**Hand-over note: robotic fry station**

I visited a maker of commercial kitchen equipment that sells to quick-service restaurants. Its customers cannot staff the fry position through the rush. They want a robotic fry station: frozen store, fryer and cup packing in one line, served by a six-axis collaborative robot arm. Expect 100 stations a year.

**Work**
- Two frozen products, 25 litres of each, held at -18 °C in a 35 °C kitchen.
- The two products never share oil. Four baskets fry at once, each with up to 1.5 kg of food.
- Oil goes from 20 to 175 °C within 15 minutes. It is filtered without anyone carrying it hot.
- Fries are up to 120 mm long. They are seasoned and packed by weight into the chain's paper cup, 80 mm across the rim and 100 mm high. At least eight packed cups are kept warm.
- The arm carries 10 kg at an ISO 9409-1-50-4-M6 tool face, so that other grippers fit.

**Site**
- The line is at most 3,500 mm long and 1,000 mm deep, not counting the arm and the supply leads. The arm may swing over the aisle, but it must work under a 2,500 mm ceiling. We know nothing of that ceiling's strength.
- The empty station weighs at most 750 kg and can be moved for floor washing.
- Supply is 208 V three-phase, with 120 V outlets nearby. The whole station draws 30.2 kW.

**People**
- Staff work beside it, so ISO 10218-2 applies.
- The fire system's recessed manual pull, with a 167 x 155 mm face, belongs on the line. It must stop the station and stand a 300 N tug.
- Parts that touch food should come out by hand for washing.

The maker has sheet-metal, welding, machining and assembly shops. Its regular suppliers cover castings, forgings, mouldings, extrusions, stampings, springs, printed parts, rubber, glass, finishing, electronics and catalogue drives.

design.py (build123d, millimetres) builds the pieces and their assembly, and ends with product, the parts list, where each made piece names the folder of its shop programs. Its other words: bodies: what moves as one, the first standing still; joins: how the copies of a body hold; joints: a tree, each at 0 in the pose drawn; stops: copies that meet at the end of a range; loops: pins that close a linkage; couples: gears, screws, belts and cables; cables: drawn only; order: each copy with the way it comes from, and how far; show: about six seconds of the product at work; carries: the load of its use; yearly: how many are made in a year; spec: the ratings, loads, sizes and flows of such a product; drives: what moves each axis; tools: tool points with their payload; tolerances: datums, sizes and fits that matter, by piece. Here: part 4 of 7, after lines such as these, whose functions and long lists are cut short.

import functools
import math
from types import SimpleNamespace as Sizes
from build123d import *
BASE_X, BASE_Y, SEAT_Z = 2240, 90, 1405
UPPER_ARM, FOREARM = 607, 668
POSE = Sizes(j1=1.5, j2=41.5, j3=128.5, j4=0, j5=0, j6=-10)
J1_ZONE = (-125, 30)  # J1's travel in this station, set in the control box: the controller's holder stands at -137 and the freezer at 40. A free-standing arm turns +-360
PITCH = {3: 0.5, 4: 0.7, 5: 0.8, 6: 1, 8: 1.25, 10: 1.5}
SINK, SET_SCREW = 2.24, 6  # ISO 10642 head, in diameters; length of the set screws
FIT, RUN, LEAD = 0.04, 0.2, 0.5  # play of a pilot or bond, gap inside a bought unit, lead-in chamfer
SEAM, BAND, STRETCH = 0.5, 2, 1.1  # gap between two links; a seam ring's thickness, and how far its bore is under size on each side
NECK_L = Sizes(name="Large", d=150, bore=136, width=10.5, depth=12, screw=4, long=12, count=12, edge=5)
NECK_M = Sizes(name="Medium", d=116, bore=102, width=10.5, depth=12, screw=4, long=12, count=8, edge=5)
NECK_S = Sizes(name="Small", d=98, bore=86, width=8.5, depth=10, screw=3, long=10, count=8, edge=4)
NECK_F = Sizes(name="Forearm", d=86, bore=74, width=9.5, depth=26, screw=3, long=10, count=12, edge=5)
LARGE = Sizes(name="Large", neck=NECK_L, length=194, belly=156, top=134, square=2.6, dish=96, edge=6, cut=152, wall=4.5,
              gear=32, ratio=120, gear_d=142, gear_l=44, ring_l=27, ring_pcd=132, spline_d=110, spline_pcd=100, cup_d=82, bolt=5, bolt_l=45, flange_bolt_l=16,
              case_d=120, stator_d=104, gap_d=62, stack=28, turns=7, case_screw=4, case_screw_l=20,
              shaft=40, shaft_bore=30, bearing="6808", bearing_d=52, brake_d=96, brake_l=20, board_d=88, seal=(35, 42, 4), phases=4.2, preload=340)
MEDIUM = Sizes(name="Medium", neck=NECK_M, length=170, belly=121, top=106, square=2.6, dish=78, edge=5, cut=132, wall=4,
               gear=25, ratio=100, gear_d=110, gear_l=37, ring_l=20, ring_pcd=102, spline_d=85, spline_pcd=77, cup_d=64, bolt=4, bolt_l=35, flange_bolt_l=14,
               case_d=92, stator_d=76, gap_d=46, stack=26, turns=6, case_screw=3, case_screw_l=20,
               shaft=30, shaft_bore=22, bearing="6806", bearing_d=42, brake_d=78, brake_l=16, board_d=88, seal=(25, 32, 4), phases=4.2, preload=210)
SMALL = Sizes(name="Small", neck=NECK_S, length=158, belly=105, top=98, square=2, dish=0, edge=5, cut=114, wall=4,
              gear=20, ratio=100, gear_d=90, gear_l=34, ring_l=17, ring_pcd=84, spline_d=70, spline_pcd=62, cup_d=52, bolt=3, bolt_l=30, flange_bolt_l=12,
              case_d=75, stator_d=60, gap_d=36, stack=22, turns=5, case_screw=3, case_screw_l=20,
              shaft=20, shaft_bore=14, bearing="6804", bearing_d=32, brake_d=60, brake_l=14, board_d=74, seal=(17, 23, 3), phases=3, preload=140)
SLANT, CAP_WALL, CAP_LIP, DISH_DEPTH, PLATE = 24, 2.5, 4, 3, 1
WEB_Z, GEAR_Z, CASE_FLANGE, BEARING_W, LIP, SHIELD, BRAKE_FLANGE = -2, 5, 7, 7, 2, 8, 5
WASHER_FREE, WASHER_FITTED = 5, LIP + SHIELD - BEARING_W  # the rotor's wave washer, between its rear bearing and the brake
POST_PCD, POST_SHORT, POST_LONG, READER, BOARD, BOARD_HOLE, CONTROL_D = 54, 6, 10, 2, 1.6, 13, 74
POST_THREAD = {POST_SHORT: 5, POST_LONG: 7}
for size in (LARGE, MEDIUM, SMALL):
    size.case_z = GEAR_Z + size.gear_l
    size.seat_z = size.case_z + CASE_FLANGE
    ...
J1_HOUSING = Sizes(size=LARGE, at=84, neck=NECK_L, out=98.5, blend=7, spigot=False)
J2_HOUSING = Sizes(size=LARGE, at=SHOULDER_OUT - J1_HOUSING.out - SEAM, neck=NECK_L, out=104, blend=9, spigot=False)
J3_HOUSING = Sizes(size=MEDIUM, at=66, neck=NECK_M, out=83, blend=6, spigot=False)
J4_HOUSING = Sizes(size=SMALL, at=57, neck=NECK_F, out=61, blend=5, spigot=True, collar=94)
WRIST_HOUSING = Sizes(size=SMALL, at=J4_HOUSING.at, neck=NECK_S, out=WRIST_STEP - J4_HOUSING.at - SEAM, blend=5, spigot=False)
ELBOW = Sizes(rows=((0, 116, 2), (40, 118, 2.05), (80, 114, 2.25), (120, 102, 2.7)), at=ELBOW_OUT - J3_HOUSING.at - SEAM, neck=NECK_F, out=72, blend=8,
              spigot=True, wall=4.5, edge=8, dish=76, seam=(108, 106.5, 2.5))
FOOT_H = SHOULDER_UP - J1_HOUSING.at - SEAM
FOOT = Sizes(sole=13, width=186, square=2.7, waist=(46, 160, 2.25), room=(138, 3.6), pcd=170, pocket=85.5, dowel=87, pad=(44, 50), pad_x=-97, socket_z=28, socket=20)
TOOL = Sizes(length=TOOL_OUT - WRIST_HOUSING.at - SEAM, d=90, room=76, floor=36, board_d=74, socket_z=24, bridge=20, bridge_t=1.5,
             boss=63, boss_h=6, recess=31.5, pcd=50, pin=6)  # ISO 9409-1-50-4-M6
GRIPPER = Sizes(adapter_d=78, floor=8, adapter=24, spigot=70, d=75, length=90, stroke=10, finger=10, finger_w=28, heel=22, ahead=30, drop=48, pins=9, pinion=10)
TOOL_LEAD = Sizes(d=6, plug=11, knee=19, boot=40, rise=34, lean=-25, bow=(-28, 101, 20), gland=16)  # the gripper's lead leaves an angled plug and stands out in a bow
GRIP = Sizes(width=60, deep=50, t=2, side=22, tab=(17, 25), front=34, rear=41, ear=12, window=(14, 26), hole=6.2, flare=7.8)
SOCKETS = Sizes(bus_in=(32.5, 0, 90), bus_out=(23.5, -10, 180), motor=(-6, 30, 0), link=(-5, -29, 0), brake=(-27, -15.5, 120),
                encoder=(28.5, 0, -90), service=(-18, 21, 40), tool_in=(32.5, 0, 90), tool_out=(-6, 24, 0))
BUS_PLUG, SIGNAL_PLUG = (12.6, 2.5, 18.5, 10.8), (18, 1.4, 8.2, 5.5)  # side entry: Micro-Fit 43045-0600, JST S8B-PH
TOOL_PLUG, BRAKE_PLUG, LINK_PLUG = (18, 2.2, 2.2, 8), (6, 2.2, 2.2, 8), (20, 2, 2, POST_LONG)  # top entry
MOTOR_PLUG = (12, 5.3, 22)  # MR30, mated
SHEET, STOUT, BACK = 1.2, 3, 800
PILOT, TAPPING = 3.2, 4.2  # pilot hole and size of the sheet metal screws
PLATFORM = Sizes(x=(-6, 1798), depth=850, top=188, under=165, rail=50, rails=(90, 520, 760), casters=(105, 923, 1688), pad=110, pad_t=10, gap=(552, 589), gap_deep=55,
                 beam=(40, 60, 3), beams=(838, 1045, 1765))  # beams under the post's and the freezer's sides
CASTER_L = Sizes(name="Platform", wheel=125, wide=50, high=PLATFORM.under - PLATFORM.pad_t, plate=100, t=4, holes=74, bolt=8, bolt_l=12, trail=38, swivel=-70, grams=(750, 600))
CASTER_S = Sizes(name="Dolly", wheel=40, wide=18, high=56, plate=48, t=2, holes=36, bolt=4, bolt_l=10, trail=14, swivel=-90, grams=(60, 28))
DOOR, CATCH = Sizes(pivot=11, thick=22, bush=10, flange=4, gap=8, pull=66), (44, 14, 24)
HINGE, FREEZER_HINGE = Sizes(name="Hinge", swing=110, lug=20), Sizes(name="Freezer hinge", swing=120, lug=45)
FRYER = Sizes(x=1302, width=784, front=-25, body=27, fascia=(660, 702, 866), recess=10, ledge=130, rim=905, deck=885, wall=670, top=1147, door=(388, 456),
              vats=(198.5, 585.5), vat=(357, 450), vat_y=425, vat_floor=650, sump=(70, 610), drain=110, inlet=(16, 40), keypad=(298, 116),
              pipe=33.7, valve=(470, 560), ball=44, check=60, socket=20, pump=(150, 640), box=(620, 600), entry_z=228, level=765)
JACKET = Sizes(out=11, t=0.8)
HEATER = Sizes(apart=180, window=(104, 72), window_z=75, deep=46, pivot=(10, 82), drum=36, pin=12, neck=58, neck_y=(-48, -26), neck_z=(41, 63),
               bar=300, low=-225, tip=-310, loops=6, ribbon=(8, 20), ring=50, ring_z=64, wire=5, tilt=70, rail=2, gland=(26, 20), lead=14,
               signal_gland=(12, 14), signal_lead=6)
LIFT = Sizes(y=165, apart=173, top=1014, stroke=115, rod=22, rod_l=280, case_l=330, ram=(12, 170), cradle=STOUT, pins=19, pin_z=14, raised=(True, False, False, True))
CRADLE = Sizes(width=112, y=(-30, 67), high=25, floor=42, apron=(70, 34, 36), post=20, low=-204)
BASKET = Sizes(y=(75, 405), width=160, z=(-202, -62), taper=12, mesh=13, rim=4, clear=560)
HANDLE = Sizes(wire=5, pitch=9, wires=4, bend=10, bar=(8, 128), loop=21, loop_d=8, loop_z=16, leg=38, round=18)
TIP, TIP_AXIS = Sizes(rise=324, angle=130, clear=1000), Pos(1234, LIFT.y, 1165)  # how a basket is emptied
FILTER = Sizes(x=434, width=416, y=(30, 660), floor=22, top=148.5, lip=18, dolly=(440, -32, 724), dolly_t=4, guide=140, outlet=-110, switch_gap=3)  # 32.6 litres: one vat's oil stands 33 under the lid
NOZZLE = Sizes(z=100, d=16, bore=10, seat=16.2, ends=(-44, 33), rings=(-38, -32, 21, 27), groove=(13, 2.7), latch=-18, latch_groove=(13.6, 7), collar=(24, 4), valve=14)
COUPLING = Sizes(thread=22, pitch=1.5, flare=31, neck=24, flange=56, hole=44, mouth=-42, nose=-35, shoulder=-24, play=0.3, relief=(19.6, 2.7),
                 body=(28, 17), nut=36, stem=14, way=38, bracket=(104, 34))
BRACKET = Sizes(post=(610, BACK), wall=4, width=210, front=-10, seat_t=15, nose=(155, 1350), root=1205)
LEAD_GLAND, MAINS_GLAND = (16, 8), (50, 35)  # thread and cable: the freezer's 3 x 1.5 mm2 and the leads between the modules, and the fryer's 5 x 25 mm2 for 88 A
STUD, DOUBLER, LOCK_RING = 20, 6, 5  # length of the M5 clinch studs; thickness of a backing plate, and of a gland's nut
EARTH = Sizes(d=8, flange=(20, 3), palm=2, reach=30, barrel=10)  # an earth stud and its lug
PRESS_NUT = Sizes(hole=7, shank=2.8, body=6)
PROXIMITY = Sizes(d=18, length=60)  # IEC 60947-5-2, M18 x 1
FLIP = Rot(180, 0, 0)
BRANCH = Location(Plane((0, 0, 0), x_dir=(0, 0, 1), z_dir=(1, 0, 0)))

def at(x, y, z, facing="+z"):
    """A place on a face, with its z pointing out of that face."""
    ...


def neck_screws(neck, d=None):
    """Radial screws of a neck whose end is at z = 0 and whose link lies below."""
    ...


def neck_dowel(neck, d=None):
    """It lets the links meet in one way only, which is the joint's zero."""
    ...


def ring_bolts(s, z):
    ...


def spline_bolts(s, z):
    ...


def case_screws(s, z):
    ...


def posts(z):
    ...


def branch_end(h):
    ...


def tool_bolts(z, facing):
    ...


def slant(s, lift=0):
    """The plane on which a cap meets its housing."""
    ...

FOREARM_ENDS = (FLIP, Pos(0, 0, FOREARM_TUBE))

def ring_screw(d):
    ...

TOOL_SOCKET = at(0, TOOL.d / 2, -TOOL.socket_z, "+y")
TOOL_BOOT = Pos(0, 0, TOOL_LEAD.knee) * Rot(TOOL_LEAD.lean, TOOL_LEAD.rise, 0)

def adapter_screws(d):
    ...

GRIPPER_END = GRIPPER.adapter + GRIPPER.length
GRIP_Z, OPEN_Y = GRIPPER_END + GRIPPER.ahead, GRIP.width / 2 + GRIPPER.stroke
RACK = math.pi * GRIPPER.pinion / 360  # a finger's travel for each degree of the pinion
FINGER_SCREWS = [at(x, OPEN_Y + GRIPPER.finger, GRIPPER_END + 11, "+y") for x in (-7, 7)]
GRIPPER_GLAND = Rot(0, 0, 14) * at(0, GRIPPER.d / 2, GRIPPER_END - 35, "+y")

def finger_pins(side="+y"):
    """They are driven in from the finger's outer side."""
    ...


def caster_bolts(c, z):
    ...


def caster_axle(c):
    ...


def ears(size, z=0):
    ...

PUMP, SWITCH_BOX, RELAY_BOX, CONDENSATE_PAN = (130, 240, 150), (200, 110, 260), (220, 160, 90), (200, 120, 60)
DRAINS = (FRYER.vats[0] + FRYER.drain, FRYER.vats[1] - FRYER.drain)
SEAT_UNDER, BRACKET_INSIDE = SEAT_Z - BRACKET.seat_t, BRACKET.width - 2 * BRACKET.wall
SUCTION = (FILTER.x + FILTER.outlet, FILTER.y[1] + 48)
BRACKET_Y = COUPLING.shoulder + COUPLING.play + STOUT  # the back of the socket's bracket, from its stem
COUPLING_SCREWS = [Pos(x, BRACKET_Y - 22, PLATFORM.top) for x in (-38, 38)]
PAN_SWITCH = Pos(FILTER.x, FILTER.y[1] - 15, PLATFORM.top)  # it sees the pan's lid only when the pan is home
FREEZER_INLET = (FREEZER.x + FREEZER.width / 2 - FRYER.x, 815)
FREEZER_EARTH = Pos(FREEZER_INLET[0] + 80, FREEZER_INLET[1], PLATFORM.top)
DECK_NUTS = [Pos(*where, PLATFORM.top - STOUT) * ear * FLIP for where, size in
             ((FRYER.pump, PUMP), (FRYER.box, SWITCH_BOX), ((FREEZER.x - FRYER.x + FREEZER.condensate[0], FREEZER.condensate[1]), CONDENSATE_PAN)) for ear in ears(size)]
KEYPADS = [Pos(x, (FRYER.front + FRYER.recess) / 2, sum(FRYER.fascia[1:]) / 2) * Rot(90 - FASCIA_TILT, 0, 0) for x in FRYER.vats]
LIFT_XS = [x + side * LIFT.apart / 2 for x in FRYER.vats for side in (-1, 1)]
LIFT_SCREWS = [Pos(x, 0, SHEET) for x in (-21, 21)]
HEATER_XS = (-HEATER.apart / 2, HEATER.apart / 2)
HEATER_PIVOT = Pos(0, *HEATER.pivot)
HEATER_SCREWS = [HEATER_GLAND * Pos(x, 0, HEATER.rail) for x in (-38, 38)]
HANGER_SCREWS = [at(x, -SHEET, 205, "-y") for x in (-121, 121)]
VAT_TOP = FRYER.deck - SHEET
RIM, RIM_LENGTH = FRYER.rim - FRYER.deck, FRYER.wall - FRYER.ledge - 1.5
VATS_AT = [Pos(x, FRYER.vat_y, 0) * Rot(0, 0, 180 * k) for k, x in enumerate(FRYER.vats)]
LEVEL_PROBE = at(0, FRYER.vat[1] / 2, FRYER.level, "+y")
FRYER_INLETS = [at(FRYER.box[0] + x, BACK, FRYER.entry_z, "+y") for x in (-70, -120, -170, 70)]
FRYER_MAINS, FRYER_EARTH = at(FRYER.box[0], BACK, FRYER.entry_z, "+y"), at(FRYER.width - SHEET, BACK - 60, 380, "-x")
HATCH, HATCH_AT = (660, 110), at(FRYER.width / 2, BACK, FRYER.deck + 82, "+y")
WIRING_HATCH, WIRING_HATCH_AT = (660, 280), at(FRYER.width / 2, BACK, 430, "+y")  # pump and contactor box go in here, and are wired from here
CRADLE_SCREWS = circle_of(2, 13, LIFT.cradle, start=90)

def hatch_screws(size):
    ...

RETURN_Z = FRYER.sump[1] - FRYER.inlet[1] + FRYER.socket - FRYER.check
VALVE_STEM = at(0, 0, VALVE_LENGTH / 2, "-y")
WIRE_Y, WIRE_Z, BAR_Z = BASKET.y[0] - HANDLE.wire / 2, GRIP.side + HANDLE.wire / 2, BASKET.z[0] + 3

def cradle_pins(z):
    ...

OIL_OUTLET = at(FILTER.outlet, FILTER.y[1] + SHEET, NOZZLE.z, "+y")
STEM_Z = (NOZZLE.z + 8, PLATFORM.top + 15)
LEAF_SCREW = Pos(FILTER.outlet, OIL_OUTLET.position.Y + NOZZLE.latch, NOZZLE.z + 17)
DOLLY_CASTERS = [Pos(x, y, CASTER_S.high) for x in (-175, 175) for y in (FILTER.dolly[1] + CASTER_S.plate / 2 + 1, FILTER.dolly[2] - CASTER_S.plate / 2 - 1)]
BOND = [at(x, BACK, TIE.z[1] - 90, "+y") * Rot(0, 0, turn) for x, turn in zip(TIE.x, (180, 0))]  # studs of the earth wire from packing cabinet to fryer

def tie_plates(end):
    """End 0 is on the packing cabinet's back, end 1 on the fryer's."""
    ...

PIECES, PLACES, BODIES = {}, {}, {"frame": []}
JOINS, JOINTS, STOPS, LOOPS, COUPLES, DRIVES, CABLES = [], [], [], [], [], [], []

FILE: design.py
WORLD, HALF_TURNS = Location(), (Rot(0, 0, 0), Rot(0, 0, 180))
WAYS = {"+x": (1, 0, 0), "-x": (-1, 0, 0), "+y": (0, 1, 0), "-y": (0, -1, 0), "+z": (0, 0, 1), "-z": (0, 0, -1)}
GREY, WHITE, BLUE, STEEL, FERRITIC = "#b4b3b1 paint", "#efedea paint", "#1d2f8c plastic", "stainless steel 304", "stainless steel 430"


def point(place, *xyz):
    return [round(v, 3) for v in (place * Pos(*(xyz or (0, 0, 0)))).position]


def way(place, name="+z"):
    return [round(v, 6) for v in (place * Pos(WAYS[name])).position - place.position]


def made(name, material=STEEL, finish="stainless steel", **more):
    PIECES[name] = {"folder": name.lower().replace(" ", "_"), "material": material, "finish": finish, **more}
    return name


def bought(name, what, finish=None, grams=None, **more):
    PIECES[name] = {"bought": what, **({"finish": finish, "grams": grams} if finish else {}), **more}
    return name


def threads(places, d, depth, start=0, male=False, pitch=None):
    return [{"male": male, "d": d, "pitch": pitch or PITCH[d], "from": point(p, 0, 0, -start), "to": point(p, 0, 0, -start - depth)} for p in places]


def join(one, other, how):
    JOINS.append([one, other, how])


def joint(name, kind, on, moves, place, axis="+z", **more):
    JOINTS.append({"name": name, "type": kind, "on": on, "moves": moves, "at": point(place), "axis": way(place, axis), **more})


def cable(d, *runs, finish="black rubber"):
    """Each run is a body, its place, and points (x, y, z, heading) in that place."""
    CABLES.append({"d": d, "finish": finish, "through": [[body, point(place, *p[:3]), way(place, p[3])] for body, place, *points in runs for p in points]})


class Bench:
    """A group that is put together on its own, in the coordinates of its place."""

    def __init__(self, name, body="frame", place=WORLD, travel=250):
        self.name, self.body, self.place, self.travel, self.steps = name, body, place, travel, []

    def copy(self, piece, place=WORLD, body=None):
        PLACES.setdefault(piece, []).append(self.place * place)
        name = f"{piece}-{len(PLACES[piece])}"
        BODIES.setdefault(body or self.body, []).append(name)
        return name

    def step(self, names, side="+z", place=WORLD, travel=None):
        route = {"from": way(self.place * place, side), "travel": travel or self.travel}
        self.steps.append({"put": names, **(route if any("put" in s for s in self.steps) else {})})

    def put(self, piece, side="+z", place=WORLD, body=None, travel=None, **joins):
        """One copy, brought in from a side of its own, and joined: glue=other, weld=[others]."""
        name = self.copy(piece, place, body)
        self.step([name], side, place, travel)
        for how, others in joins.items():
            for other in others if isinstance(others, list) else [others]:
                join(name, other, how)
        return name

    def fasten(self, piece, places, body=None, travel=50):
        names = [self.copy(piece, p, body) for p in places]
        if all(way(p) == way(places[0]) for p in places):
            self.step(names, "+z", places[0], travel)
        else:
            for name, p in zip(names, places):
                self.step([name], "+z", p, travel)
        return names

    def thread(self, name, *path):
        """A copy that needs several straight moves, listed from its place outward."""
        self.steps.append({"put": [name], "path": [list(move) for move in path]})

    def take(self, other, side="+z", travel=None, path=()):
        self.steps.append({"group": other.name, "steps": other.steps})
        if path:
            return self.thread("@" + other.name, *path)
        self.step(["@" + other.name], side, self.place.inverse() * other.place, travel)


def cap_screw(d, length, hard=False):
    """Stainless A2-70; inside the arm, hard ones of class 12.9."""
    return bought(f"Cap screw M{d}x{length} with thread lock", f"ISO4762 M{d}x{length}", **({} if hard else {"material": STEEL}))


def sunk_screw(d, length, hard=False):
    return bought(f"Countersunk screw M{d}x{length} with thread lock", f"ISO10642 M{d}x{length}", **({} if hard else {"material": STEEL}))


def button_screw(d, length):
    return bought(f"Button screw M{d}x{length} with thread lock", f"ISO7380 M{d}x{length}", material=STEEL)


def grooved_pin(length):
    return bought(f"Grooved pin 6x{length}", f"half-length taper grooved pin ISO 8745, 6 x {length}", "stainless steel", round(0.22 * length, 1), material=STEEL)


def dowel(d, length):
    return bought(f"Dowel {d}x{length}", f"ISO2338 {d}x{length}")


def standoff(length):
    return bought(f"Standoff M3x{length}", f"hexagon spacer M3 x {length}, male-female", "brass", 0.2 * length, material="brass C360",
                  threads=threads([WORLD], 3, 6, male=True) + threads([Pos(0, 0, length)], 3, POST_THREAD[length]))


def socket(name, z):
    x, y, turn = getattr(SOCKETS, name)
    return Pos(x, y, z + BOARD) * Rot(0, 0, turn)


def mouth(name, z, plug):
    """Where the wires leave a side-entry plug."""
    return point(socket(name, z), 0, plug[2], 0.45 * plug[3])


# The arm's chain: each housing's place, from the foot outward
FOOT_AT = Pos(BASE_X, BASE_Y, SEAT_Z) * Rot(0, 0, -90)
J1_AT = FOOT_AT * Pos(0, 0, FOOT_H + SEAM) * Rot(0, 0, POSE.j1)
J2_AT = J1_AT * branch_end(J1_HOUSING) * Pos(0, 0, SEAM) * Rot(0, 0, POSE.j2)
UPPER_ARM_AT = J2_AT * Pos(0, 0, J2_HOUSING.at) * BRANCH
J3_AT = J2_AT * Pos(UPPER_ARM, 0, J2_HOUSING.at + J3_HOUSING.at) * Rot(0, 180, 0)
ELBOW_AT = J3_AT * Rot(0, 0, 180 - POSE.j3) * Pos(0, 0, -SEAM) * FLIP
FOREARM_AT = ELBOW_AT * branch_end(ELBOW)
J4_AT = ELBOW_AT * Pos(FOREARM, 0, ELBOW.at - J4_HOUSING.at) * Rot(0, 0, 180)
J5_AT = J4_AT * Rot(0, 0, POSE.j4) * Pos(0, 0, -SEAM) * branch_end(WRIST_HOUSING).inverse()
J6_AT = J5_AT * Rot(0, 0, POSE.j5) * Pos(0, 0, -SEAM) * branch_end(WRIST_HOUSING).inverse()
FLANGE_AT = J6_AT * Rot(0, 0, -POSE.j6) * Pos(0, 0, -SEAM)
TOOL_AT = FLANGE_AT * Pos(0, 0, -TOOL.length) * Rot(0, 180, 0)

# Catalogue figures by size: N m at the joint, deg/s, motor watts, brake N m, and grams of the bought parts.
# Stretched level with 10 kg besides the gripper, J2 carries up to 335 N m and J3 166: over rated but under peak, so for short times only; the brakes hold 1.4 and
# 1.8 times that. At work with a full basket of 2.4 kg J2 carries at most 220 N m and J3 87, both under rated.
RATINGS = {"Large": Sizes(rated=280, peak=459, speed=120, watts=800, brake=4, grams=(1250, 950, 330, 900, 260, 620, 90, 30, 5)),
           "Medium": Sizes(rated=140, peak=204, speed=180, watts=600, brake=3, grams=(620, 520, 170, 460, 130, 410, 60, 24, 4)),
           "Small": Sizes(rated=52, peak=107, speed=180, watts=220, brake=0.8, grams=(380, 330, 100, 240, 75, 190, 30, 18, 2))}
BUS_SOCKET = bought("Bus plug", "Micro-Fit+ 3.0 right-angle header and plug, 6-way, 12.5 A a pin, keyed", "black plastic", 3)
SIGNAL_SOCKET = bought("Signal plug", "JST PH side-entry header and plug, 8-way, keyed", "white plastic", 1)
HARNESS = {"Large": 6, "Small": 4.5}  # through J1 and J2, and through the other joints


def build_motor(name, s, place, link, rotor):
    """Stator, rotor, bearings, brake and the rotor's encoder in their case."""
    r, n = RATINGS[s.name], s.name
    motor = f"frameless servo motor {s.stator_d} x {s.stack}, 48 V {r.watts} W"
    brake = f"spring-applied brake 24 V, {r.brake} N m"
    bearing = f"BEARING {s.bearing}" if s is SMALL else f"ball bearing {s.bearing}-2RS, {s.shaft} x {s.bearing_d} x {BEARING_W}"
    spindle = Bench(f"{name} rotor", rotor, place)
    shaft = spindle.put(made(f"{n} rotor shaft", "steel C45", "blackened steel"))
    magnets = spindle.put(bought(f"{n} motor rotor", motor, "steel", r.grams[4]), glue=shaft)
    for z, side in ((s.case_z + LIP, "-z"), (s.shield_z - LIP, "+z")):
        inner = spindle.copy(bought(f"{n} bearing inner ring", bearing, "steel", r.grams[7] / 2), Pos(0, 0, z))
        spindle.step([inner, spindle.copy(bought(f"{n} bearing outer ring", bearing, "steel", r.grams[7] / 2), Pos(0, 0, z), link)], side)
        join(inner, shaft, "press")
    bench = Bench(f"{name} motor", link, place)
    case = bench.put(made(f"{n} motor case", "aluminium 6061-T6", "aluminium"))
    stator = bench.put(bought(f"{n} motor stator", motor, "copper", r.grams[3]), glue=case)
    bench.take(spindle)
    bench.put(made(f"{n} end shield", "aluminium 6061-T6", "aluminium"))
    washer = f"nested wave spring washer for a {s.bearing_d} mm bearing, four turns, {WASHER_FREE} free, {WASHER_FITTED} fitted, {s.preload} N"
    bench.put(bought(f"{n} wave washer", washer, "steel", r.grams[8]), place=Pos(0, 0, s.brake_z - WASHER_FITTED))
    hub = bench.copy(bought(f"{n} brake disc", brake, "steel", r.grams[6]), body=rotor)
    bench.step([bench.copy(bought(f"{n} brake", brake, "blackened steel", r.grams[5], threads=threads(posts(s.post_z), 3, 7.5))), hub])
    join(hub, shaft, "glue")  # retaining compound; the flat carries the torque
    bench.fasten(cap_screw(s.case_screw, s.case_screw_l, hard=True), case_screws(s, s.brake_z + BRAKE_FLANGE))
    bench.put(bought(f"{n} rotor encoder ring", f"magnetic encoder ring, absolute, bore {s.stub}", "blackened steel", s.shaft / 3), place=Pos(0, 0, s.reader_z - 5), body=rotor, glue=shaft)
    bench.fasten(standoff(POST_SHORT), posts(s.post_z))
    return bench, shaft, stator, magnets


def build_joint(name, h, housing, place, link, output, turn, limits, outward):
    """One joint, complete but for its cap. link carries the housing; the output is turned by turn, and outward says that it is the moving side."""
    s, rotor = h.size, f"{name} rotor"
    r, n, out = RATINGS[s.name], s.name, Rot(0, 0, turn)
    gear = f"strain wave reducer size {s.gear}, {s.ratio}:1, hollow hat type with crossed roller bearing and lip seal"
    bench = Bench(name, link, place, 300)
    shell = bench.put(made(housing, "aluminium A356", WHITE if s is SMALL else GREY))
    motor, shaft, stator, magnets = build_motor(name, s, place, link, rotor)
    bench.take(motor, "-z")
    flexspline = bench.copy(bought(f"{n} flexspline", gear, "steel", r.grams[0]))
    spline = bench.copy(bought(f"{n} circular spline", gear, "steel", r.grams[1], threads=threads(spline_bolts(s, GEAR_Z), s.bolt, 2.5 * s.bolt)), out, output)
    cam = bench.copy(bought(f"{n} wave generator", gear, "steel", r.grams[2]), body=rotor)
    bench.step([flexspline, spline, cam], "-z")
    join(cam, shaft, "glue")  # retaining compound; the flat carries the torque
    bench.fasten(cap_screw(s.bolt, s.bolt_l, hard=True), ring_bolts(s, s.case_z - s.ring_l), travel=90)
    hub = Bench(f"{name} output", output, place * out)
    flange = hub.put(made(f"{n} output flange", "aluminium 6061-T6", "aluminium"))
    hub.put(bought(f"{n} rotor seal", "rotary shaft lip seal {} x {} x {}, FKM".format(*s.seal), "brown rubber", s.seal[0] / 10, material="rubber"), travel=20, press=flange)
    hub.put(made(f"{n} cable tube", "aluminium 6061-T6", "aluminium"), glue=flange)
    bench.take(hub, "-z")
    bench.fasten(cap_screw(s.bolt, s.flange_bolt_l, hard=True), [out * p for p in spline_bolts(s, WEB_Z)], output)
    # The rotor's ring gives the fine angle; the output's need only tell the rotor's turns apart, which are 3 degrees or more at the joint
    head = Bench(f"{name} reader", link, place * Pos(0, 0, s.reader_z))
    reader = head.put(bought(f"{n} encoder reader", f"dual magnetic encoder read head, 20 bit, 3.3 V, with a turn counter that needs no supply, bore {s.tube_d + 2}", "green plastic", 14))
    head.put(bought(f"{n} steady ring", f"flanged polymer plain bearing {s.tube_d} x {s.tube_d + 2}", "white plastic", 0.5), press=reader)
    bench.take(head)
    bench.fasten(standoff(POST_LONG), posts(s.reader_z + READER), travel=90)
    ring = Pos(0, 0, s.ring_z)
    bench.put(bought(f"{n} output encoder ring", f"magnetic encoder ring, absolute, bore {s.tube_d}", "blackened steel", s.shaft / 2,
                     threads=threads(ring_screw(s.shaft + 6), 3, (s.shaft + 6 - s.tube_d) / 2)), place=ring, body=output)
    bench.fasten(bought("Set screw M3 with thread lock", f"ISO4026 M3x{SET_SCREW}"), [ring * p for p in ring_screw(s.tube_d - FIT + 2 * SET_SCREW)], output, 10)
    control, power = Bench(f"{name} control board", link, place), Bench(f"{name} power board", link, place)
    board = control.put(made("Control board", "FR4", "green plastic"), place=Pos(0, 0, s.control_z))
    for plug in ("encoder", "service"):
        control.put(SIGNAL_SOCKET, place=socket(plug, s.control_z), solder=board)
    control.put(bought("Board link", "stacking header and socket, 2 x 10, 2 mm pitch", "black plastic", 2), place=socket("link", s.control_z), solder=board)
    cord = "Large" if s is LARGE else "Small"
    control.put(bought(f"{cord} harness grommet", f"silicone cord-grip grommet for a {BOARD_HOLE} mm hole and a {HARNESS[cord]} mm cable", "black rubber", 0.6, material="silicone"),
                place=Pos(0, 0, s.control_z), travel=20, snap=board)
    board = power.put(made("Wrist power board" if s is SMALL else "Arm power board", "FR4", "green plastic"), place=Pos(0, 0, s.power_z))
    for plug in ("bus_in", "bus_out"):
        power.put(BUS_SOCKET, place=socket(plug, s.power_z), solder=board)
    power.put(bought("Wrist motor plug" if s is SMALL else "Motor plug", "MR30 socket and plug on a tail, 3-way, 30 A, keyed", "yellow plastic", 4), place=socket("motor", s.power_z), solder=board)
    power.put(bought("Brake plug", "JST PH header and plug, 2-way, keyed", "white plastic", 0.5), place=socket("brake", s.power_z), solder=board)
    for group, z in ((control, s.control_z), (power, s.power_z)):
        bench.take(group)
        bench.fasten(standoff(POST_LONG), posts(z + BOARD), travel=90)
    bench.put(made(f"{n} cap gasket", "foam", "grey rubber"), place=slant(s).location, glue=shell)  # closed-cell EPDM sponge

    joint(name, "hinge", *((link, output) if outward else (output, link)), place, range=limits)
    joint(rotor, "hinge", link, rotor, place * Pos(0, 0, s.stator_z))
    COUPLES.append({"follows": rotor, "drive": name, "ratio": (s.ratio + 1) * (1 if outward else -1), "between": [cam, spline if outward else flexspline], "unit": True})
    DRIVES.append({"joint": name, "by": [stator, magnets], "rated": r.rated, "peak": r.peak, "speed": r.speed, "brake": True})

    side, top = s.case_d / 2 + 4, s.power_z + BOARD
    cable(s.phases, (link, place, (0, s.stator_d / 2 - 3, s.lead_z, "+y"), (0, side - 3, s.lead_z, "+y"), (0, side + 3, s.lead_z + 10, "+z"),
              (SOCKETS.motor[0], s.board_d / 2 + 3, top - MOTOR_PLUG[2], "+z")))  # three phases, as loose PTFE-covered cores of 1.3 mm2, in the wrist 0.5
    x, y, turn = SOCKETS.brake
    clear = max(s.brake_d / 2 + 5, s.board_d / 2 + 2.5)
    cable(1.6, (link, place * Rot(0, 0, turn), (0, s.brake_d / 2 - 0.5, s.post_z - 4, "+y"), (0, clear, s.post_z + 4, "+z"),
                (0, clear, top + 6, "+z"), (0, math.hypot(x, y), top + BRAKE_PLUG[3], "-z")), finish="red rubber")  # the brake's pair
    cable(1, (link, place, (POST_PCD / 2 + 4, 0, s.reader_z + READER + 2, "+x"), (CONTROL_D / 2 + 4, 0, s.control_z - 1, "+z"),
              (*mouth("encoder", s.control_z, SIGNAL_PLUG), "-x")), finish="grey rubber")  # the encoders' ribbon
    return bench


def fit_cap(arm, name, s, cap, place, link):
    """A cap goes on when the links are joined and all leads are plugged in, its own last."""
    bench, ceiling = Bench(f"{name} cap", link, place, 80), s.face_z - CAP_WALL
    lid = bench.put(made(cap, "PA12", WHITE))
    if s is SMALL:
        bench.put(bought("Skin sensor", "capacitive proximity sensor foil 3.3 V, range 150 mm, with a socket for a keypad", "green plastic", 8), "-z", Pos(0, 0, ceiling), glue=lid)
        out, rise = SIGNAL_PLUG[2], ceiling - s.control_z - BOARD
        cable(1, (link, place * socket("service", s.control_z), (0, out, 2.5, "+y"), (0, out + 4, 8, "+z"), (0, out + 4, rise - 0.6, "+z")), finish="grey rubber")  # its tail
    if name == "J6":
        bench.put(bought("Wrist keypad", "self-adhesive membrane keypad, 5 keys, 38 mm", "black plastic", 5), place=Pos(0, 0, s.length - PLATE), glue=lid)
        cable(1, (link, place, (0, 0, s.length - PLATE, "-z"), (9, 0, ceiling - 1.8, "+x")), finish="grey rubber")  # the keypad's tail
    arm.take(bench, travel=80)
    arm.fasten(cap_screw(3, 8, hard=True), [place * p for p in posts(s.boss_z + 4)], link)
    if s.dish:
        arm.put(made(f"{s.name} cap plate", "ABS", "#efedea plastic"), place=place * Pos(0, 0, s.face_z), body=link, travel=20, glue=lid)  # on tape: it peels off for service


def fit_skin(arm, housing, cap, cover, place, link):
    """Shells and cover sit on double-sided tape, and peel off for service."""
    kind = housing.split()[0]
    for hand, side in (("left", "+y"), ("right", "-y")):
        arm.put(made(f"{kind} {hand} skin", "PA12", WHITE), side, place, link, 80, glue=housing)
    arm.put(made(cover, "PA12", WHITE), place=place, body=link, travel=20, glue=cap)


def close_seam(bench, neck, end, body, host, pale=False):
    """The dowel and the radial screws of the host's neck, and the rubber ring that is stretched over them."""
    bench.put(dowel(neck.screw, neck.long - 2), "-z", end * neck_dowel(neck)[0] * FLIP, body, 14, press=host)
    bench.fasten(sunk_screw(neck.screw, neck.long, hard=True), [end * p for p in neck_screws(neck)], body, 14)
    piece = made(f"{neck.name} seam ring", "silicone", BLUE)
    if pale:
        piece = made("White seam ring", "silicone", "#efedea plastic", folder=PIECES[piece]["folder"])
    bench.steps.append({"put": [bench.copy(piece, end, body)], "in_place": "opened"})


def through_tube(s):
    """The harness from behind the output flange up the cable tube, and from its grommet to the inner bus plug."""
    return [(0, 0, WEB_Z, "+z"), (0, 0, s.reader_z, "+z")], [(0, 0, s.control_z + BOARD + 2, "+z"), (*mouth("bus_in", s.power_z, BUS_PLUG), "+x")]


def through_branch(h):
    """The harness from the outer bus plug down beside the motor and out along the branch."""
    s = h.size
    (x, y, z), r = mouth("bus_out", s.power_z, BUS_PLUG), s.case_d / 2 + 4.5
    return [(x, y, z, "-y"), (x, -math.sqrt(r * r - x * x), z - 14, "-z"), (0.9 * r, -0.45 * r, s.post_z - 8, "+y"), (r, 0, h.at + 24, "-z"), (r + 22, 0, h.at, "+x")]


def backward(points):
    return [(*p[:3], {"+": "-", "-": "+"}[p[3][0]] + p[3][1]) for p in reversed(points)]


def build_arm():
    arm = Bench("arm", travel=300)
    full = lambda angle: [-360 - angle, 360 - angle]
    arm.take(build_joint("J1", J1_HOUSING, "J1 housing", J1_AT, "shoulder", "frame", -POSE.j1, [end - POSE.j1 for end in J1_ZONE], False))
    arm.take(build_joint("J2", J2_HOUSING, "J2 housing", J2_AT, "upper arm", "shoulder", -POSE.j2, full(POSE.j2), False))
    close_seam(arm, NECK_L, J1_AT * branch_end(J1_HOUSING), "shoulder", "J1 housing-1")
    arm.put(made("Upper arm", "aluminium A356", GREY), place=UPPER_ARM_AT, body="upper arm")
    close_seam(arm, NECK_L, J2_AT * branch_end(J2_HOUSING), "upper arm", "J2 housing-1")
    arm.take(build_joint("J3", J3_HOUSING, "J3 housing", J3_AT, "upper arm", "forearm", 180 - POSE.j3, [POSE.j3 - 160, POSE.j3 + 160], True), "-x")
    close_seam(arm, NECK_M, J3_AT * branch_end(J3_HOUSING), "upper arm", "J3 housing-1")
    elbow = arm.put(made("Elbow", "aluminium A356", WHITE), place=ELBOW_AT, body="forearm")
    close_seam(arm, NECK_M, ELBOW_AT * FLIP, "forearm", elbow)
    forearm = arm.put(made("Forearm", "aluminium 6061-T6", WHITE), place=FOREARM_AT, body="forearm", glue=[elbow, "J4 housing-1"])  # retaining compound: 2 MPa at J3's peak
    close_seam(arm, NECK_F, FOREARM_AT * FOREARM_ENDS[0], "forearm", forearm)
    arm.take(build_joint("J4", J4_HOUSING, "J4 housing", J4_AT, "forearm", "wrist 1", POSE.j4, full(POSE.j4), True), "-x")
    close_seam(arm, NECK_F, FOREARM_AT * FOREARM_ENDS[1], "forearm", forearm)
    arm.take(build_joint("J5", WRIST_HOUSING, "Wrist housing", J5_AT, "wrist 1", "wrist 2", POSE.j5, full(POSE.j5), True), "-x")
    close_seam(arm, NECK_S, J5_AT * branch_end(WRIST_HOUSING), "wrist 1", "Wrist housing-1", pale=True)
    arm.take(build_joint("J6", WRIST_HOUSING, "Wrist housing", J6_AT, "wrist 2", "hand", -POSE.j6, full(-POSE.j6), True), "-x")
    close_seam(arm, NECK_S, J6_AT * branch_end(WRIST_HOUSING), "wrist 2", "Wrist housing-2")

    flange, card, z = Bench("tool flange", "hand", FLANGE_AT), Bench("tool board", "hand", FLANGE_AT), POST_SHORT - TOOL.floor
    flange.put(made("Tool flange", "aluminium 6061-T6", "aluminium"))
    flange.fasten(standoff(POST_SHORT), posts(-TOOL.floor))
    board = card.put(made("Tool board", "FR4", "green plastic"), place=Pos(0, 0, z))
    card.put(BUS_SOCKET, place=socket("tool_in", z), solder=board)
    card.put(bought("Tool plug", "JST PH top-entry header and plug, 8-way, keyed", "white plastic", 1), place=socket("tool_out", z), solder=board)
    flange.take(card)
    for level in range(0, TOOL.bridge, POST_LONG):
        flange.fasten(standoff(POST_LONG), posts(z + BOARD + level))
    over = Pos(0, 0, z + BOARD + TOOL.bridge)
    flange.put("Small harness grommet", place=over, travel=20, snap=flange.put(made("Harness bridge"), place=over))
    flange.fasten(button_screw(3, 6), [over * p for p in posts(TOOL.bridge_t)])
    flange.put(bought("Tool socket", "M8 socket, 8 pins, with angled plug and boot", "black plastic", 16, threads=threads([WORLD], 8, 8, male=True, pitch=1)), place=TOOL_SOCKET)
    arm.take(flange, "-z")
    close_seam(arm, NECK_S, FLANGE_AT, "hand", "Tool flange-1")
    foot = arm.put(made("Foot", "aluminium A356", GREY), "-z", FOOT_AT)
    arm.put(bought("Base socket", "circular connector M20, 48 V 25 A and bus, with plug", "steel", 90, threads=threads([WORLD], FOOT.socket, 12, male=True, pitch=1.5)),
            place=FOOT_AT * at(FOOT.pad_x, 0, FOOT.socket_z, "-x"), travel=100)
    close_seam(arm, NECK_L, FOOT_AT * Pos(0, 0, FOOT_H), "frame", foot)
    for cap in (("J1", LARGE, "Large cap", J1_AT, "shoulder"), ("J2", LARGE, "Large cap", J2_AT, "upper arm"), ("J3", MEDIUM, "Medium cap", J3_AT, "upper arm"),
                ("J4", SMALL, "Wrist cap", J4_AT, "forearm"), ("J5", SMALL, "Wrist cap", J5_AT, "wrist 1"), ("J6", SMALL, "Wrist cap", J6_AT, "wrist 2")):
        fit_cap(arm, *cap)
    for skin in (("J4 housing-1", "Wrist cap-1", "Skin cover", J4_AT, "forearm"), ("Wrist housing-1", "Wrist cap-2", "Skin cover", J5_AT, "wrist 1"),
                 ("Wrist housing-2", "Wrist cap-3", "Keypad cover", J6_AT, "wrist 2")):
        fit_skin(arm, *skin)
    build_gripper(arm)

    # The harness: a 48 V pair and the CAN pair in one sleeve, from board to board; each length is threaded through its joint on the bench,
    # and its contacts then go into the inner plug; the other end keeps its plug, which passes beside the next motor.
    # Its cores are fine-stranded and PTFE covered, and lie loose in the braided sleeve: when a joint turns they wind round each other in its tube
    (tube_l, plug_l), (tube_m, plug_m), (tube_s, plug_s) = (through_tube(s) for s in (LARGE, MEDIUM, SMALL))
    cable(HARNESS["Large"], ("frame", FOOT_AT, (FOOT.pad_x + 12, 0, FOOT.socket_z, "+x"), (-45, 0, FOOT.socket_z, "+x")), ("frame", J1_AT, *tube_l), ("shoulder", J1_AT, *plug_l))
    cable(HARNESS["Large"], ("shoulder", J1_AT, *through_branch(J1_HOUSING)), ("shoulder", J2_AT, *tube_l), ("upper arm", J2_AT, *plug_l))
    cable(5, ("upper arm", J2_AT, *through_branch(J2_HOUSING)), ("upper arm", J3_AT, *backward(through_branch(J3_HOUSING))))
    cable(HARNESS["Small"], ("upper arm", J3_AT, *backward(plug_m)), ("forearm", J3_AT, *backward(tube_m)), ("forearm", ELBOW_AT, (50, 0, ELBOW.at, "+x")),
          ("forearm", J4_AT, *backward(through_branch(J4_HOUSING))))
    for link, place, next_link, next_place in (("forearm", J4_AT, "wrist 1", J5_AT), ("wrist 1", J5_AT, "wrist 2", J6_AT)):
        cable(HARNESS["Small"], (link, place, *backward(plug_s)), (next_link, place, *backward(tube_s)), (next_link, next_place, *backward(through_branch(WRIST_HOUSING)[:-1])))
    cable(HARNESS["Small"], ("wrist 2", J6_AT, *backward(plug_s)), ("hand", J6_AT, *backward(tube_s)),
          ("hand", FLANGE_AT, (*point(over, 0, 0, -1), "-z"), (*mouth("tool_in", z, BUS_PLUG), "+x")))
    (x, y, _), top = SOCKETS.tool_out, z + BOARD + TOOL_PLUG[3]
    cable(2.5, ("hand", FLANGE_AT, (x, y, top, "+z"), (x, y - 8, top + 8, "-y"), (x + 8, y - 16, top + 8, "+x"), (x + 15, y - 8, top + 5, "+y"),
                (0, TOOL.d / 2 - 8, -TOOL.socket_z, "+y")))
    return arm


def build_gripper(arm):
    g, unit = GRIPPER, "parallel gripper actuator: servo motor 24 V 20 W with brake and encoder, rack and pinion, each finger with stroke 10 mm and 300 N"
    arm.put(dowel(6, 16), place=TOOL_AT * Pos(-TOOL.pcd / 2, 0, -6), body="hand", press="Tool flange-1")
    arm.put(made("Gripper adapter", "aluminium 6061-T6", "black anodised aluminium"), place=TOOL_AT, body="hand")
    arm.fasten(cap_screw(6, 16), [TOOL_AT * p for p in tool_bolts(g.floor, "+z")], "hand")
    hand, sides = Bench("gripper", "hand", TOOL_AT, 120), {"left finger": WORLD, "right finger": Rot(0, 0, 180)}
    case = hand.copy(bought("Gripper case", unit, "black plastic", 850, threads=threads(adapter_screws(g.spigot), 3, 8)))
    slides = [hand.copy(bought("Gripper slide", unit, "blackened steel", 100, threads=threads(FINGER_SCREWS, 5, 12, g.finger)), turn, body) for body, turn in sides.items()]
    pinion = hand.copy(bought("Gripper pinion", unit, "steel", 9), body="gripper pinion")
    hand.step([case, pinion, *slides])
    joint("grip", "hinge", "hand", "gripper pinion", TOOL_AT * Pos(0, 0, GRIPPER_END - 20), "-z", range=[0, round(g.stroke / RACK, 1)])
    for slide, (body, turn), side, shift in zip(slides, sides.items(), ("+y", "-y"), (0, -2 * OPEN_Y - g.finger)):
        bench = Bench(body, body, TOOL_AT, 40)
        finger = bench.put(made("Gripper finger"), place=Pos(0, shift, 0))  # both fingers point the same way, and their pins face each other
        for pin in finger_pins(side):
            bench.put(grooved_pin(16), "-z", pin * FLIP, press=finger)
        hand.take(bench, side)
        hand.fasten(sunk_screw(5, 20), [turn * p for p in FINGER_SCREWS], body)
        joint(body, "slide", "hand", body, TOOL_AT * turn * Pos(g.pinion, 15, GRIPPER_END - 8), "-y", range=[0, g.stroke])
        COUPLES.append({"follows": body, "drive": "grip", "ratio": round(RACK, 5), "between": [slide, pinion], "unit": True})
    arm.take(hand)
    arm.fasten(sunk_screw(3, 10), [TOOL_AT * p for p in adapter_screws(g.adapter_d)], "hand", 14)
    DRIVES.append({"joint": "grip", "by": [case, pinion], "rated": 3, "peak": 3, "speed": 340, "brake": True})  # 300 N and 30 mm/s at each finger
    cable(TOOL_LEAD.d, ("hand", FLANGE_AT * TOOL_SOCKET * TOOL_BOOT, (0, 0, TOOL_LEAD.boot, "+z")), ("hand", TOOL_AT, (*TOOL_LEAD.bow, "+z")),
          ("hand", TOOL_AT * GRIPPER_GLAND, (0, 0, TOOL_LEAD.gland, "-z")))


def tapping_screw():
    return bought(f"Tapping screw {TAPPING}x9.5", f"TAPPING {TAPPING}x9.5", material=STEEL)


def fit_grommets(bench, places, host):
    for name in bench.fasten(bought("Grommet", "snap-in nylon grommet for a 20 mm hole", "black plastic", 1.5), places, travel=20):
        join(name, host, "snap")


def fit_press_nuts(bench, places, host):
    n = PRESS_NUT
    nut = bought("Press nut", "press-in nut M5 with knurled shank, hardened, for 3 mm plate", "stainless steel", 3, material=STEEL,
                 threads=threads([Pos(0, 0, n.body)], 5, n.body + n.shank))
    for name in bench.fasten(nut, places, travel=20):
        join(name, host, "press")


def fit_studs(bench, places, host):
    """The hardened and passivated kind, 45 HRC, that clinches in stainless sheet of up to 92 HRB."""
    for place in places:
        bench.put(bought("Clinch stud", f"STUD M5x{STUD}", material="stainless steel 420"), "-z", place * Pos(0, 0, -SHEET), travel=STUD + 2, press=host)


def lock_nut():
    return bought("Lock nut", "ISO7040 M5", material=STEEL)


def thumb_screw():
    return bought("Thumb screw", "knurled thumb screw DIN 464, M6 x 12", "stainless steel", 28, material=STEEL, threads=threads([WORLD], 6, 12, male=True))


def fit_earth(bench, place, host):
    e, seat = EARTH, place * Pos(0, 0, EARTH.flange[1])
    bench.put(bought("Earth stud", f"weld-on earthing stud M{e.d} with flange", "stainless steel", 13, material=STEEL,
                     threads=threads([Pos(0, 0, STUD)], e.d, STUD - e.flange[1], male=True)), place=place, travel=25, weld=host)
    bench.fasten(bought("Earth lug", f"crimp ring terminal M{e.d} for the earth wire", "zinc steel", 9, material="copper"), [seat], travel=25)
    bench.fasten(bought("Earth nut", f"ISO7040 M{e.d}", material=STEEL), [seat * Pos(0, 0, e.palm)], travel=25)


def fit_glands(bench, thread, places, wall):
    bench.fasten(bought(f"Cable gland M{thread}", f"cable gland M{thread} x 1.5 with cord grip", "black plastic", thread,
                        threads=threads([WORLD], thread, 10, male=True, pitch=1.5)), places)
    bench.fasten(bought(f"Gland nut M{thread}", f"lock nut M{thread} x 1.5 for a cable gland", "black plastic", thread / 8,
                        threads=threads([Pos(0, 0, LOCK_RING)], thread, LOCK_RING, pitch=1.5)), [place * Pos(0, 0, -wall) * FLIP for place in places], travel=15)


def fit_back(bench, piece, end, hosts):
    """A module's back, with the tapped plates for the tie bars."""
    panel = Bench(piece.lower(), place=bench.place)
    back = panel.put(made(piece), weld=hosts)
    for place in tie_plates(end):
        panel.put(made("Tie plate"), "-z", bench.place.inverse() * place * Pos(0, 0, -SHEET), weld=back)
    bench.take(panel, "+y")
    return back


def fit_proximity_switch(bench, place, wall, proud):
    """Between two nuts, with its face so far beyond the far side of the wall."""
    d, length = PROXIMITY.d, PROXIMITY.length
    bench.fasten(bought("Proximity switch", "inductive safety switch M18 x 1, 24 V, range 8 mm, two outputs", "stainless steel", 60, material=STEEL,
                        threads=threads([Pos(0, 0, length)], d, length, male=True, pitch=1)), [place * Pos(0, 0, -wall - proud)])
    bench.fasten(bought("Switch nut", "thin nut M18 x 1 for a proximity switch", "stainless steel", 9, material=STEEL,
                        threads=threads([Pos(0, 0, LOCK_RING)], d, LOCK_RING, pitch=1)), [place, place * Pos(0, 0, -wall) * FLIP], travel=length)


def fit_caster(bench, c, place):
    what = f"swivel plate caster, {c.wheel} mm wheel" + (" with brake" if c is not CASTER_S else "")
    fork = bench.copy(bought(f"{c.name} caster fork", what, "zinc steel", c.grams[0]), place)
    body = f"caster wheel {fork.rpartition('-')[2]}" if c is CASTER_L else None
    wheel = bench.copy(bought(f"{c.name} caster wheel", what, "#2b2b2d plastic", c.grams[1]), place * caster_axle(c), body)
    bench.step([fork, wheel], "-z")
    if body:
        for bolt in caster_bolts(c, -c.t):  # these go in from the side, over the broad wheel
            aside = (place * bolt).position - place.position
            bench.thread(bench.copy(cap_screw(c.bolt, c.bolt_l), place * bolt), (0, 0, -c.bolt_l - 2), (0, round(3 * aside.Y), 0), (0, 0, -200))
        joint(body, "hinge", "frame", body, bench.place * place * caster_axle(c), holds_by=[fork, wheel])
    else:
        bench.fasten(cap_screw(c.bolt, c.bolt_l), [place * p for p in caster_bolts(c, -c.t)], travel=200)


def hang_door(bench, leaf, skin, size, hosts, shut=None, hinge=HINGE):
    """The door goes in from the front on its two pivot pins, whose plates are tacked to the cabinet.
    shut is the pair that meets when it is closed, if it has no catch."""
    width, high = size
    for place, turn, host in zip((Pos(0, 0, high / 2), at(0, 0, -high / 2, "-z")), (45, -45), hosts):
        bush = leaf.put(bought(f"{hinge.name} bush", f"weld-in door bush, cast 17-4 PH, bore 6, with stop flange for {hinge.swing} degrees", "stainless steel", 13, material=STEEL),
                        place=place * Rot(0, 0, turn), travel=30, weld=skin)
        plate = leaf.put(bought(f"{hinge.name} plate", "weld-on pivot pin 6 mm with stop lug, cast 17-4 PH", "stainless steel", 19, material=STEEL),
                         place=place, body="frame", travel=30, weld=host)
        if not shut and way(leaf.place * place)[2] < 0:
            sill = Pos(width - 70, DOOR.thick - DOOR.pivot + CATCH[1] / 2, 0) * place * Pos(0, 0, DOOR.gap) * FLIP
            edge = Pos(width - 70, DOOR.thick - DOOR.pivot - 1, 0) * place * Pos(0, 0, -SHEET) * FLIP
            strike = leaf.put(made("Door strike", FERRITIC), place=edge, travel=30, weld=skin)
            shut = [strike, bench.put(bought("Door catch", "weld-on magnetic door catch, 40 N", "stainless steel", 30, material=STEEL), "-y",
                                      bench.place.inverse() * leaf.place * sill, travel=100, weld=host)]
    bench.take(leaf, "-y")
    joint(leaf.body, "hinge", "frame", leaf.body, leaf.place * Pos(0, 0, -high / 2), "-z", range=[0, hinge.swing])
    STOPS.extend({"joint": leaf.body, "at": end, "between": meet} for end, meet in ((0, shut), (hinge.swing, [bush, plate])))


def build_coupling(place):
    c, bench, along = COUPLING, Bench("oil coupling", place=place, travel=60), at(0, 0, NOZZLE.z, "+y")
    bracket = bench.put(made("Socket bracket"))
    fit_press_nuts(bench, [screw * Pos(0, 0, -2 * STOUT) * FLIP for screw in COUPLING_SCREWS], bracket)
    ring = bench.put(made("Centring ring", "foam", "#b5482a rubber"), place=along * Pos(0, 0, BRACKET_Y), press=bracket)  # silicone sponge
    elbow, shoulder = Bench("oil socket", place=place, travel=60), [Pos(0, 0, c.shoulder)]
    body = elbow.put(made("Oil socket", threads=threads(shoulder, c.thread, c.shoulder - c.nose - c.relief[1], c.relief[1], male=True, pitch=c.pitch)), place=along, press=ring)
    elbow.put(made("Socket stem"), place=Pos(0, 0, STEM_Z[0]), weld=body)
    bench.take(elbow, "+y")
    bench.put(made("Socket nut", threads=threads(shoulder, c.thread, c.shoulder - c.nose, pitch=c.pitch)), "-z", along)
    return bench

def build_platform():
    p, bench = PLATFORM, Bench("platform", place=Pos(FRYER.x, 0, 0))
    deck = bench.put(made("Platform"))
    rails = [bench.put(made(piece), "+x", at(p.x[0] + 8, y, p.under + 10, "+x"), weld=deck)
             for piece, y in zip(("Platform rail", "Platform short rail", "Platform rail"), p.rails)]
    for x in p.beams:
        bench.put(made("Platform beam"), "+y", at(x, p.rails[0] + p.rail / 2, p.top - STOUT - p.beam[1] / 2, "+y"), weld=[deck, rails[0], rails[-1]])
    fit_press_nuts(bench, DECK_NUTS, deck)
    fit_earth(bench, FREEZER_EARTH, deck)
    for turn in (0, 180):
        bench.put(made("Pan guide"), "-z", Pos(FILTER.x, 300, 0) * Rot(0, 0, turn), weld=rails[:2])
    spots = [(Pos(x, p.rails[k], CASTER_L.high), rails[k]) for x in p.casters for k in (0, -1)]
    for place, rail in spots:
        bench.put(made("Caster pad"), "-z", place, weld=rail)
    for k, (place, _) in enumerate(spots):
        fit_caster(bench, CASTER_L, place * Rot(0, 0, 0 if k else 90))
    bench.take(build_coupling(bench.place * Pos(*SUCTION, 0)), "-z")
    bench.fasten(cap_screw(5, 12), [Pos(*SUCTION, 0) * screw for screw in COUPLING_SCREWS])
    fit_glands(bench, LEAD_GLAND[0], [at(*FREEZER_INLET, p.top - STOUT, "-z")], STOUT)
    fit_proximity_switch(bench, PAN_SWITCH, STOUT, p.top - STOUT - FILTER.top - SHEET - FILTER.switch_gap)
    return bench


def build_bracket():
    b, bench = BRACKET, Bench("bracket", place=Pos(BASE_X, 0, 0))
    seat = bench.put(made("Arm seat"), place=Pos(0, BASE_Y, SEAT_Z))
    walls = [bench.put(made("Post wall"), "-z", Pos(0, y, 0), weld=[seat, "Platform-1"]) for y in (b.post[0], b.post[1] - b.wall)]
    sides = [bench.put(made("Bracket side"), side, Pos(x, 0, 0), weld=[seat, *walls, "Platform-1"]) for x, side in ((-b.width / 2, "-x"), (BRACKET_INSIDE / 2, "+x"))]
    bench.put(made("Bracket soffit"), "-z", weld=[seat, walls[0], *sides])
    for x in (-FOOT.dowel, FOOT.dowel):
        bench.put(dowel(6, 16), place=Pos(x, BASE_Y, SEAT_Z - 10), press=seat)  # shut in between two blind holes
    return bench


def build_filter_pan():
    bench = Bench("filter pan", "filter pan", Pos(FRYER.x + FILTER.x, 0, 0))
    tub = bench.put(made("Filter pan"))
    front = bench.put(made("Filter pan end"), "-y", Pos(0, FILTER.y[0] - SHEET, 0), weld=tub)
    rear = bench.put(made("Filter pan back"), "+y", Pos(0, FILTER.y[1], 0), weld=tub)
    nozzle = bench.put(made("Oil nozzle"), place=OIL_OUTLET, weld=rear)
    bench.put(made("Filter dolly"), "-z", weld=[tub, front, rear])  # welded all round, so that the ends of the pan carry the casters too
    bench.put(bought("Check cartridge", "press-in check valve cartridge 10 mm, stainless and FKM, opens at 50 mbar", "stainless steel", 4, material=STEEL), "-z",
              OIL_OUTLET * Pos(0, 0, NOZZLE.ends[0]), travel=30, press=nozzle)
    for z in NOZZLE.rings:
        bench.steps.append({"put": [bench.copy(bought("FKM O-ring", f"ORING {NOZZLE.groove[0]}x2"), OIL_OUTLET * Pos(0, 0, z))], "in_place": "opened"})
    bench.put(bought("Filter leaf", "stainless mesh filter leaf 340 x 300 for frying oil, with riser", "stainless steel", 900, material=STEEL, threads=threads([LEAF_SCREW], 6, 9)),
              "-y", travel=60)
    bench.fasten(thumb_screw(), [Pos(FILTER.outlet, LEAF_SCREW.position.Y, NOZZLE.z + NOZZLE.latch_groove[0] / 2 + 12)])  # its tip bears in the nozzle's groove
    bench.put(made("Filter pan lid"), rests=tub)
    for place in DOLLY_CASTERS:
        fit_caster(bench, CASTER_S, place)
        bench.fasten(bought("Dome nut", f"DIN1587 M{CASTER_S.bolt}", material=STEEL), [place * bolt * FLIP for bolt in caster_bolts(CASTER_S, FILTER.dolly_t)], travel=120)
    joint("filter pan", "slide", "frame", "filter pan", bench.place * Pos(0, 300, FILTER.top), "-y", range=[0, 700], comes_out=True, lifts_off=True)  # it rolls on its casters
    return bench


def build_basket(k, place):
    bench = Bench(f"basket {k}", f"basket {k}", place, 100)
    grip = bench.put(made("Basket grip"))
    wires = [bench.put(made("Handle wire"), place=Pos((n - (HANDLE.wires - 1) / 2) * HANDLE.pitch, 0, 0), travel=250, weld=grip) for n in range(HANDLE.wires)]  # resistance welds
    mesh = bench.put(bought("Fry basket", "wire mesh fry basket 330 x 160 x 140, without handle", "stainless steel", 480, material=STEEL), "+y", weld=wires)
    bench.put(made("Basket bar"), "-y", at(0, BASKET.y[0] - HANDLE.bar[0] / 2, BAR_Z, "+x"), weld=mesh)
    bench.put(made("Handle loop", finish="#22357e paint"), "-y", Pos(0, -GRIP.deep / 2, HANDLE.loop_z), weld=grip)
    if k == 1:
        joint(bench.body, "turn-slide", f"cradle {k}", bench.body, TIP_AXIS, about=[0, 1, 0], range={"slide": [0, TIP.clear], "turn": [0, TIP.angle]},
              after={f"{bench.body}.slide": TIP.clear}, comes_out=True, loose=True)
    else:
        joint(bench.body, "slide", f"cradle {k}", bench.body, place * Pos(LIFT.pins, 0, 5), range=[0, BASKET.clear], comes_out=True, lifts_off=True)
    return bench


def fit_heater(bench, k, place):
    """Its heads go into the wall's windows from the front. With the baskets out it swings up clear of the vat, and stays there."""
    h, body = HEATER, f"heater {k}"
    unit = "tilt-up fryer immersion heater 208 V 14 kW in two elements, on counterbalanced torque hinges, with tilt switch, probe, thermostat and high-limit cut-out"
    heads = [bench.copy(bought("Heater head", unit, "stainless steel", 450, threads=threads(HEATER_SCREWS, 5, 14 - h.rail, h.rail)), place * Pos(x, 0, 0)) for x in HEATER_XS]
    heater = bench.copy(bought("Heater", unit, "stainless steel", 4600), place, body)
    bench.steps.append({"put": [*heads, heater], "path": [[0, -h.deep - h.gland[1] - 25, 0], [0, 0, 520]]})
    bench.fasten(cap_screw(5, 12), [place * Pos(x, 0, 0) * p for x in HEATER_XS for p in HEATER_SCREWS])
    baskets = [f"basket {n}" + ".slide" * (n == 1) for n in (2 * k - 1, 2 * k)]
    joint(body, "hinge", "frame", body, bench.place * place * HEATER_PIVOT * Pos(HEATER_XS[0] - h.window[0] / 2 + 3, 0, 0), "-x", range=[0, h.tilt],
          after=dict.fromkeys(baskets, BASKET.clear), holds_by=[heads[0], heater])
    STOPS.extend({"joint": body, "at": end, "between": [heater, heads[0]]} for end in (0, h.tilt))


def build_fryer(line):
    f, bench = FRYER, Bench("fryer", place=Pos(FRYER.x, 0, 0), travel=400)
    deck = bench.put(made("Fryer deck"))
    nipples, returns = [], []
    for k, (x, place) in enumerate(zip(f.vats, VATS_AT), 1):
        bench.put(made("Heater rail"), "+y", Pos(x, f.wall, f.deck), weld=deck)
        vat = Bench(f"vat {k}", place=bench.place * place)
        tub = vat.put(made("Vat"), weld=deck)
        for end, side in ((-f.vat[0] / 2, "-x"), (f.vat[0] / 2 - SHEET, "+x")):
            vat.put(made("Vat end"), side, Pos(end, 0, 0), weld=[tub, deck])
        nipples.append(vat.put(made("Drain nipple"), "-z", Pos(f.drain, 0, f.valve[1] - f.socket), weld=tub))
        returns.append(vat.put(made("Return nipple"), "-z", Pos(-f.drain, 0, f.sump[1] - f.inlet[1]), weld=tub))
        bench.take(vat, "-z")
        jacket, half = Bench(f"jacket {k}", place=bench.place * place), f.vat[0] / 2 + JACKET.out
        wrap = jacket.put(made("Vat jacket"), weld=deck)
        for end, side in ((-half, "-x"), (half - JACKET.t, "+x")):
            jacket.put(made("Jacket end"), side, Pos(end, 0, 0), weld=wrap)
        bench.take(jacket, "-z")
        bench.put(bought("Level probe", "oil level probe, heated Pt100, 24 V, in a weld-in pocket", "stainless steel", 45, material=STEEL), place=place * LEVEL_PROBE, travel=40, weld=tub)
    sides = [bench.put(made("Fryer side"), side, Pos(x, 0, 0), weld=[deck, "Platform-1"]) for x, side in ((0, "-x"), (f.width - SHEET, "+x"))]
    ledge = bench.put(made("Fryer ledge"), weld=[deck, *sides])
    for x, side in ((SHEET + RIM / 2, sides[:1]), (f.width / 2, []), (f.width - SHEET - RIM / 2, sides[1:])):
        bench.put(made("Fryer rim"), "-y", at(x, f.ledge, f.deck + RIM / 2, "+y"), weld=[deck, ledge, *side])
    fascia = bench.put(made("Fryer fascia"), "-y", weld=sides)
    for k, (x, drain, nipple, inlet, keypad) in enumerate(zip(f.vats, DRAINS, nipples, returns, KEYPADS), 1):
        fit_heater(bench, k, Pos(x, f.wall, f.deck))
        bench.put(made("Basket hanger"), "-y", Pos(x, f.wall, f.deck))
        bench.fasten(tapping_screw(), [Pos(x, f.wall, f.deck) * p for p in HANGER_SCREWS])
        bench.put(bought("Return valve", "check valve for hot oil, 16 mm press end with FKM seal, swaged to a braided PTFE hose", "stainless steel", 140, material=STEEL), "-z",
                  Pos(2 * x - drain, f.vat_y, RETURN_Z), crimp=inlet)
        unit = "electric actuator on a ball valve DN25 for hot oil: gear motor 24 V 10 W, 10 N m, spring return to shut, limit switch, press ends with FKM seals"
        body, place = f"drain {k}", Pos(drain, f.vat_y, f.valve[0])
        valve = bench.copy(bought("Drain valve", unit, "stainless steel", 1300, material=STEEL), place)
        ball = bench.copy(bought("Drain valve ball", unit, "stainless steel", 220, material=STEEL), place * VALVE_STEM, body)
        bench.step([valve, ball], "-z")
        join(valve, nipple, "crimp")
        joint(body, "hinge", "frame", body, bench.place * place * VALVE_STEM * Pos(0, 0, 45), range=[0, 90])
        DRIVES.append({"joint": body, "by": [valve, ball], "rated": 10, "peak": 10, "speed": 10})
        bench.put(made("Drain pipe"), "-z", Pos(drain, f.vat_y, PLATFORM.under), crimp=valve)
        bench.put(bought("Fryer keypad", "fryer timer and temperature controller 24 V, clip-in", "#23507e plastic", 600), place=keypad, snap=fascia)
    baskets, unit = [], "push-only electric linear actuator 24 V 20 W, stroke 120, 200 N, self-locking lead screw, non-turning rod that floats on its ram, with wiper and encoder"
    for k, (x, raised) in enumerate(zip(LIFT_XS, LIFT.raised), 1):
        lift, body, top = f"lift {k}", f"cradle {k}", Pos(x, LIFT.y, LIFT.top - (0 if raised else LIFT.stroke))
        case = bench.copy(bought("Lift case", unit, "aluminium", 900, threads=threads(LIFT_SCREWS, 5, 14 - SHEET, SHEET)), Pos(x, LIFT.y, VAT_TOP))
        ram = bench.copy(bought("Lift ram", unit, "steel", 120), top, lift)
        rod = bench.copy(bought("Lift rod", unit, "stainless steel", 260, threads=threads(CRADLE_SCREWS, 5, 12, LIFT.cradle)), top, body)
        bench.step([case, ram, rod], "-z", travel=900)
        bench.fasten(button_screw(5, 12), [Pos(x, LIFT.y, VAT_TOP) * p for p in LIFT_SCREWS])
        cradle = Bench(body, body, bench.place * top, 40)
        plate = cradle.put(made("Basket cradle"))
        for pin in cradle_pins(0):
            cradle.put(grooved_pin(16), "-z", pin, weld=plate)  # driven in, then fused to the floor from below
        for side, turn in ((-1, 0), (1, 90)):
            cradle.put(made("Cradle post"), "-z", Pos(side * CRADLE.width / 2, CRADLE.y[1] - RUN - CRADLE.post, 0) * Rot(0, 0, turn), weld=plate)
        bench.take(cradle, travel=330)
        bench.fasten(button_screw(5, 12), [top * p for p in CRADLE_SCREWS], body)
        foot = bench.place * top * Pos(0, 0, -LIFT.rod_l)
        joint(lift, "slide", "frame", lift, foot * Pos(0, 0, -6), range=[-LIFT.stroke, 0] if raised else [0, LIFT.stroke])
        DRIVES.append({"joint": lift, "by": [case, ram], "rated": 200, "peak": 200, "speed": 40, "brake": True})
        joint(body, "slide", lift, body, foot * Pos(0, 0, 30), range=[0, LIFT.rod_l], comes_out=True, lifts_off=True)
        STOPS.append({"joint": body, "at": 0, "between": [rod, ram]})
        baskets.append(bench.place * top * Pos(0, 0, LIFT.cradle))
    fit_earth(bench, FRYER_EARTH, sides[1])
    back = fit_back(bench, "Fryer back", 1, sides)
    fit_earth(bench, bench.place.inverse() * BOND[1], back)
    fit_glands(bench, LEAD_GLAND[0], FRYER_INLETS, SHEET)
    fit_glands(bench, MAINS_GLAND[0], [FRYER_MAINS], SHEET)
    bench.put(made("Service cover"), place=HATCH_AT)
    bench.fasten(tapping_screw(), [HATCH_AT * p for p in hatch_screws(HATCH)])

    line.take(bench, travel=1300)
    for piece, size, where in ((bought("Oil pump", "hot oil filter pump with motor, 120 V 250 W, two solenoid return valves and hose unions", "dark grey paint", 8000), PUMP, f.pump),
                               (bought("Contactor box", "enclosure with mains terminals for 35 mm2 behind a rear lid, heating and safety contactors 50 A, pump contactor, fuses, 24 V 240 W supply, stop relay, drain interlock and four actuator drivers", "light grey paint", 4000), SWITCH_BOX, f.box)):
        place = bench.place * Pos(*where, PLATFORM.top)
        path = ((math.copysign(25, f.width / 2 - where[0]), 0, 112), (0, 400, 0))
        line.thread(line.copy(piece, place), *path)
        for ear in ears(size, 3):
            line.thread(line.copy(cap_screw(5, 12), place * ear), (0, 0, size[2] + 20), (path[0][0], 0, 0), path[1])
    line.put(made("Wiring cover"), place=bench.place * WIRING_HATCH_AT)
    line.fasten(tapping_screw(), [bench.place * WIRING_HATCH_AT * p for p in hatch_screws(WIRING_HATCH)])
    high = f.door[1]
    for name, x, turn, hand in (("left", 2 + DOOR.pivot, 0, -1), ("right", f.width - 2 - DOOR.pivot, 180, 1)):
        leaf = Bench(f"{name} fryer door", f"{name} fryer door", bench.place * Pos(x, DOOR.pivot, PLATFORM.top + DOOR.gap + high / 2) * Rot(0, turn, 0))
        skin = leaf.put(made("Fryer door"))
        leaf.put(made(f"{name.title()} fryer pull"), "-y", leaf.place.inverse() * bench.place * Pos(f.width / 2 + 5 * hand, 0, f.fascia[0] - DOOR.gap - 3), weld=skin)
        hang_door(line, leaf, skin, f.door, (fascia, "Platform-1")[::-hand])
    for k, place in enumerate(baskets, 1):
        line.take(build_basket(k, place), travel=330)
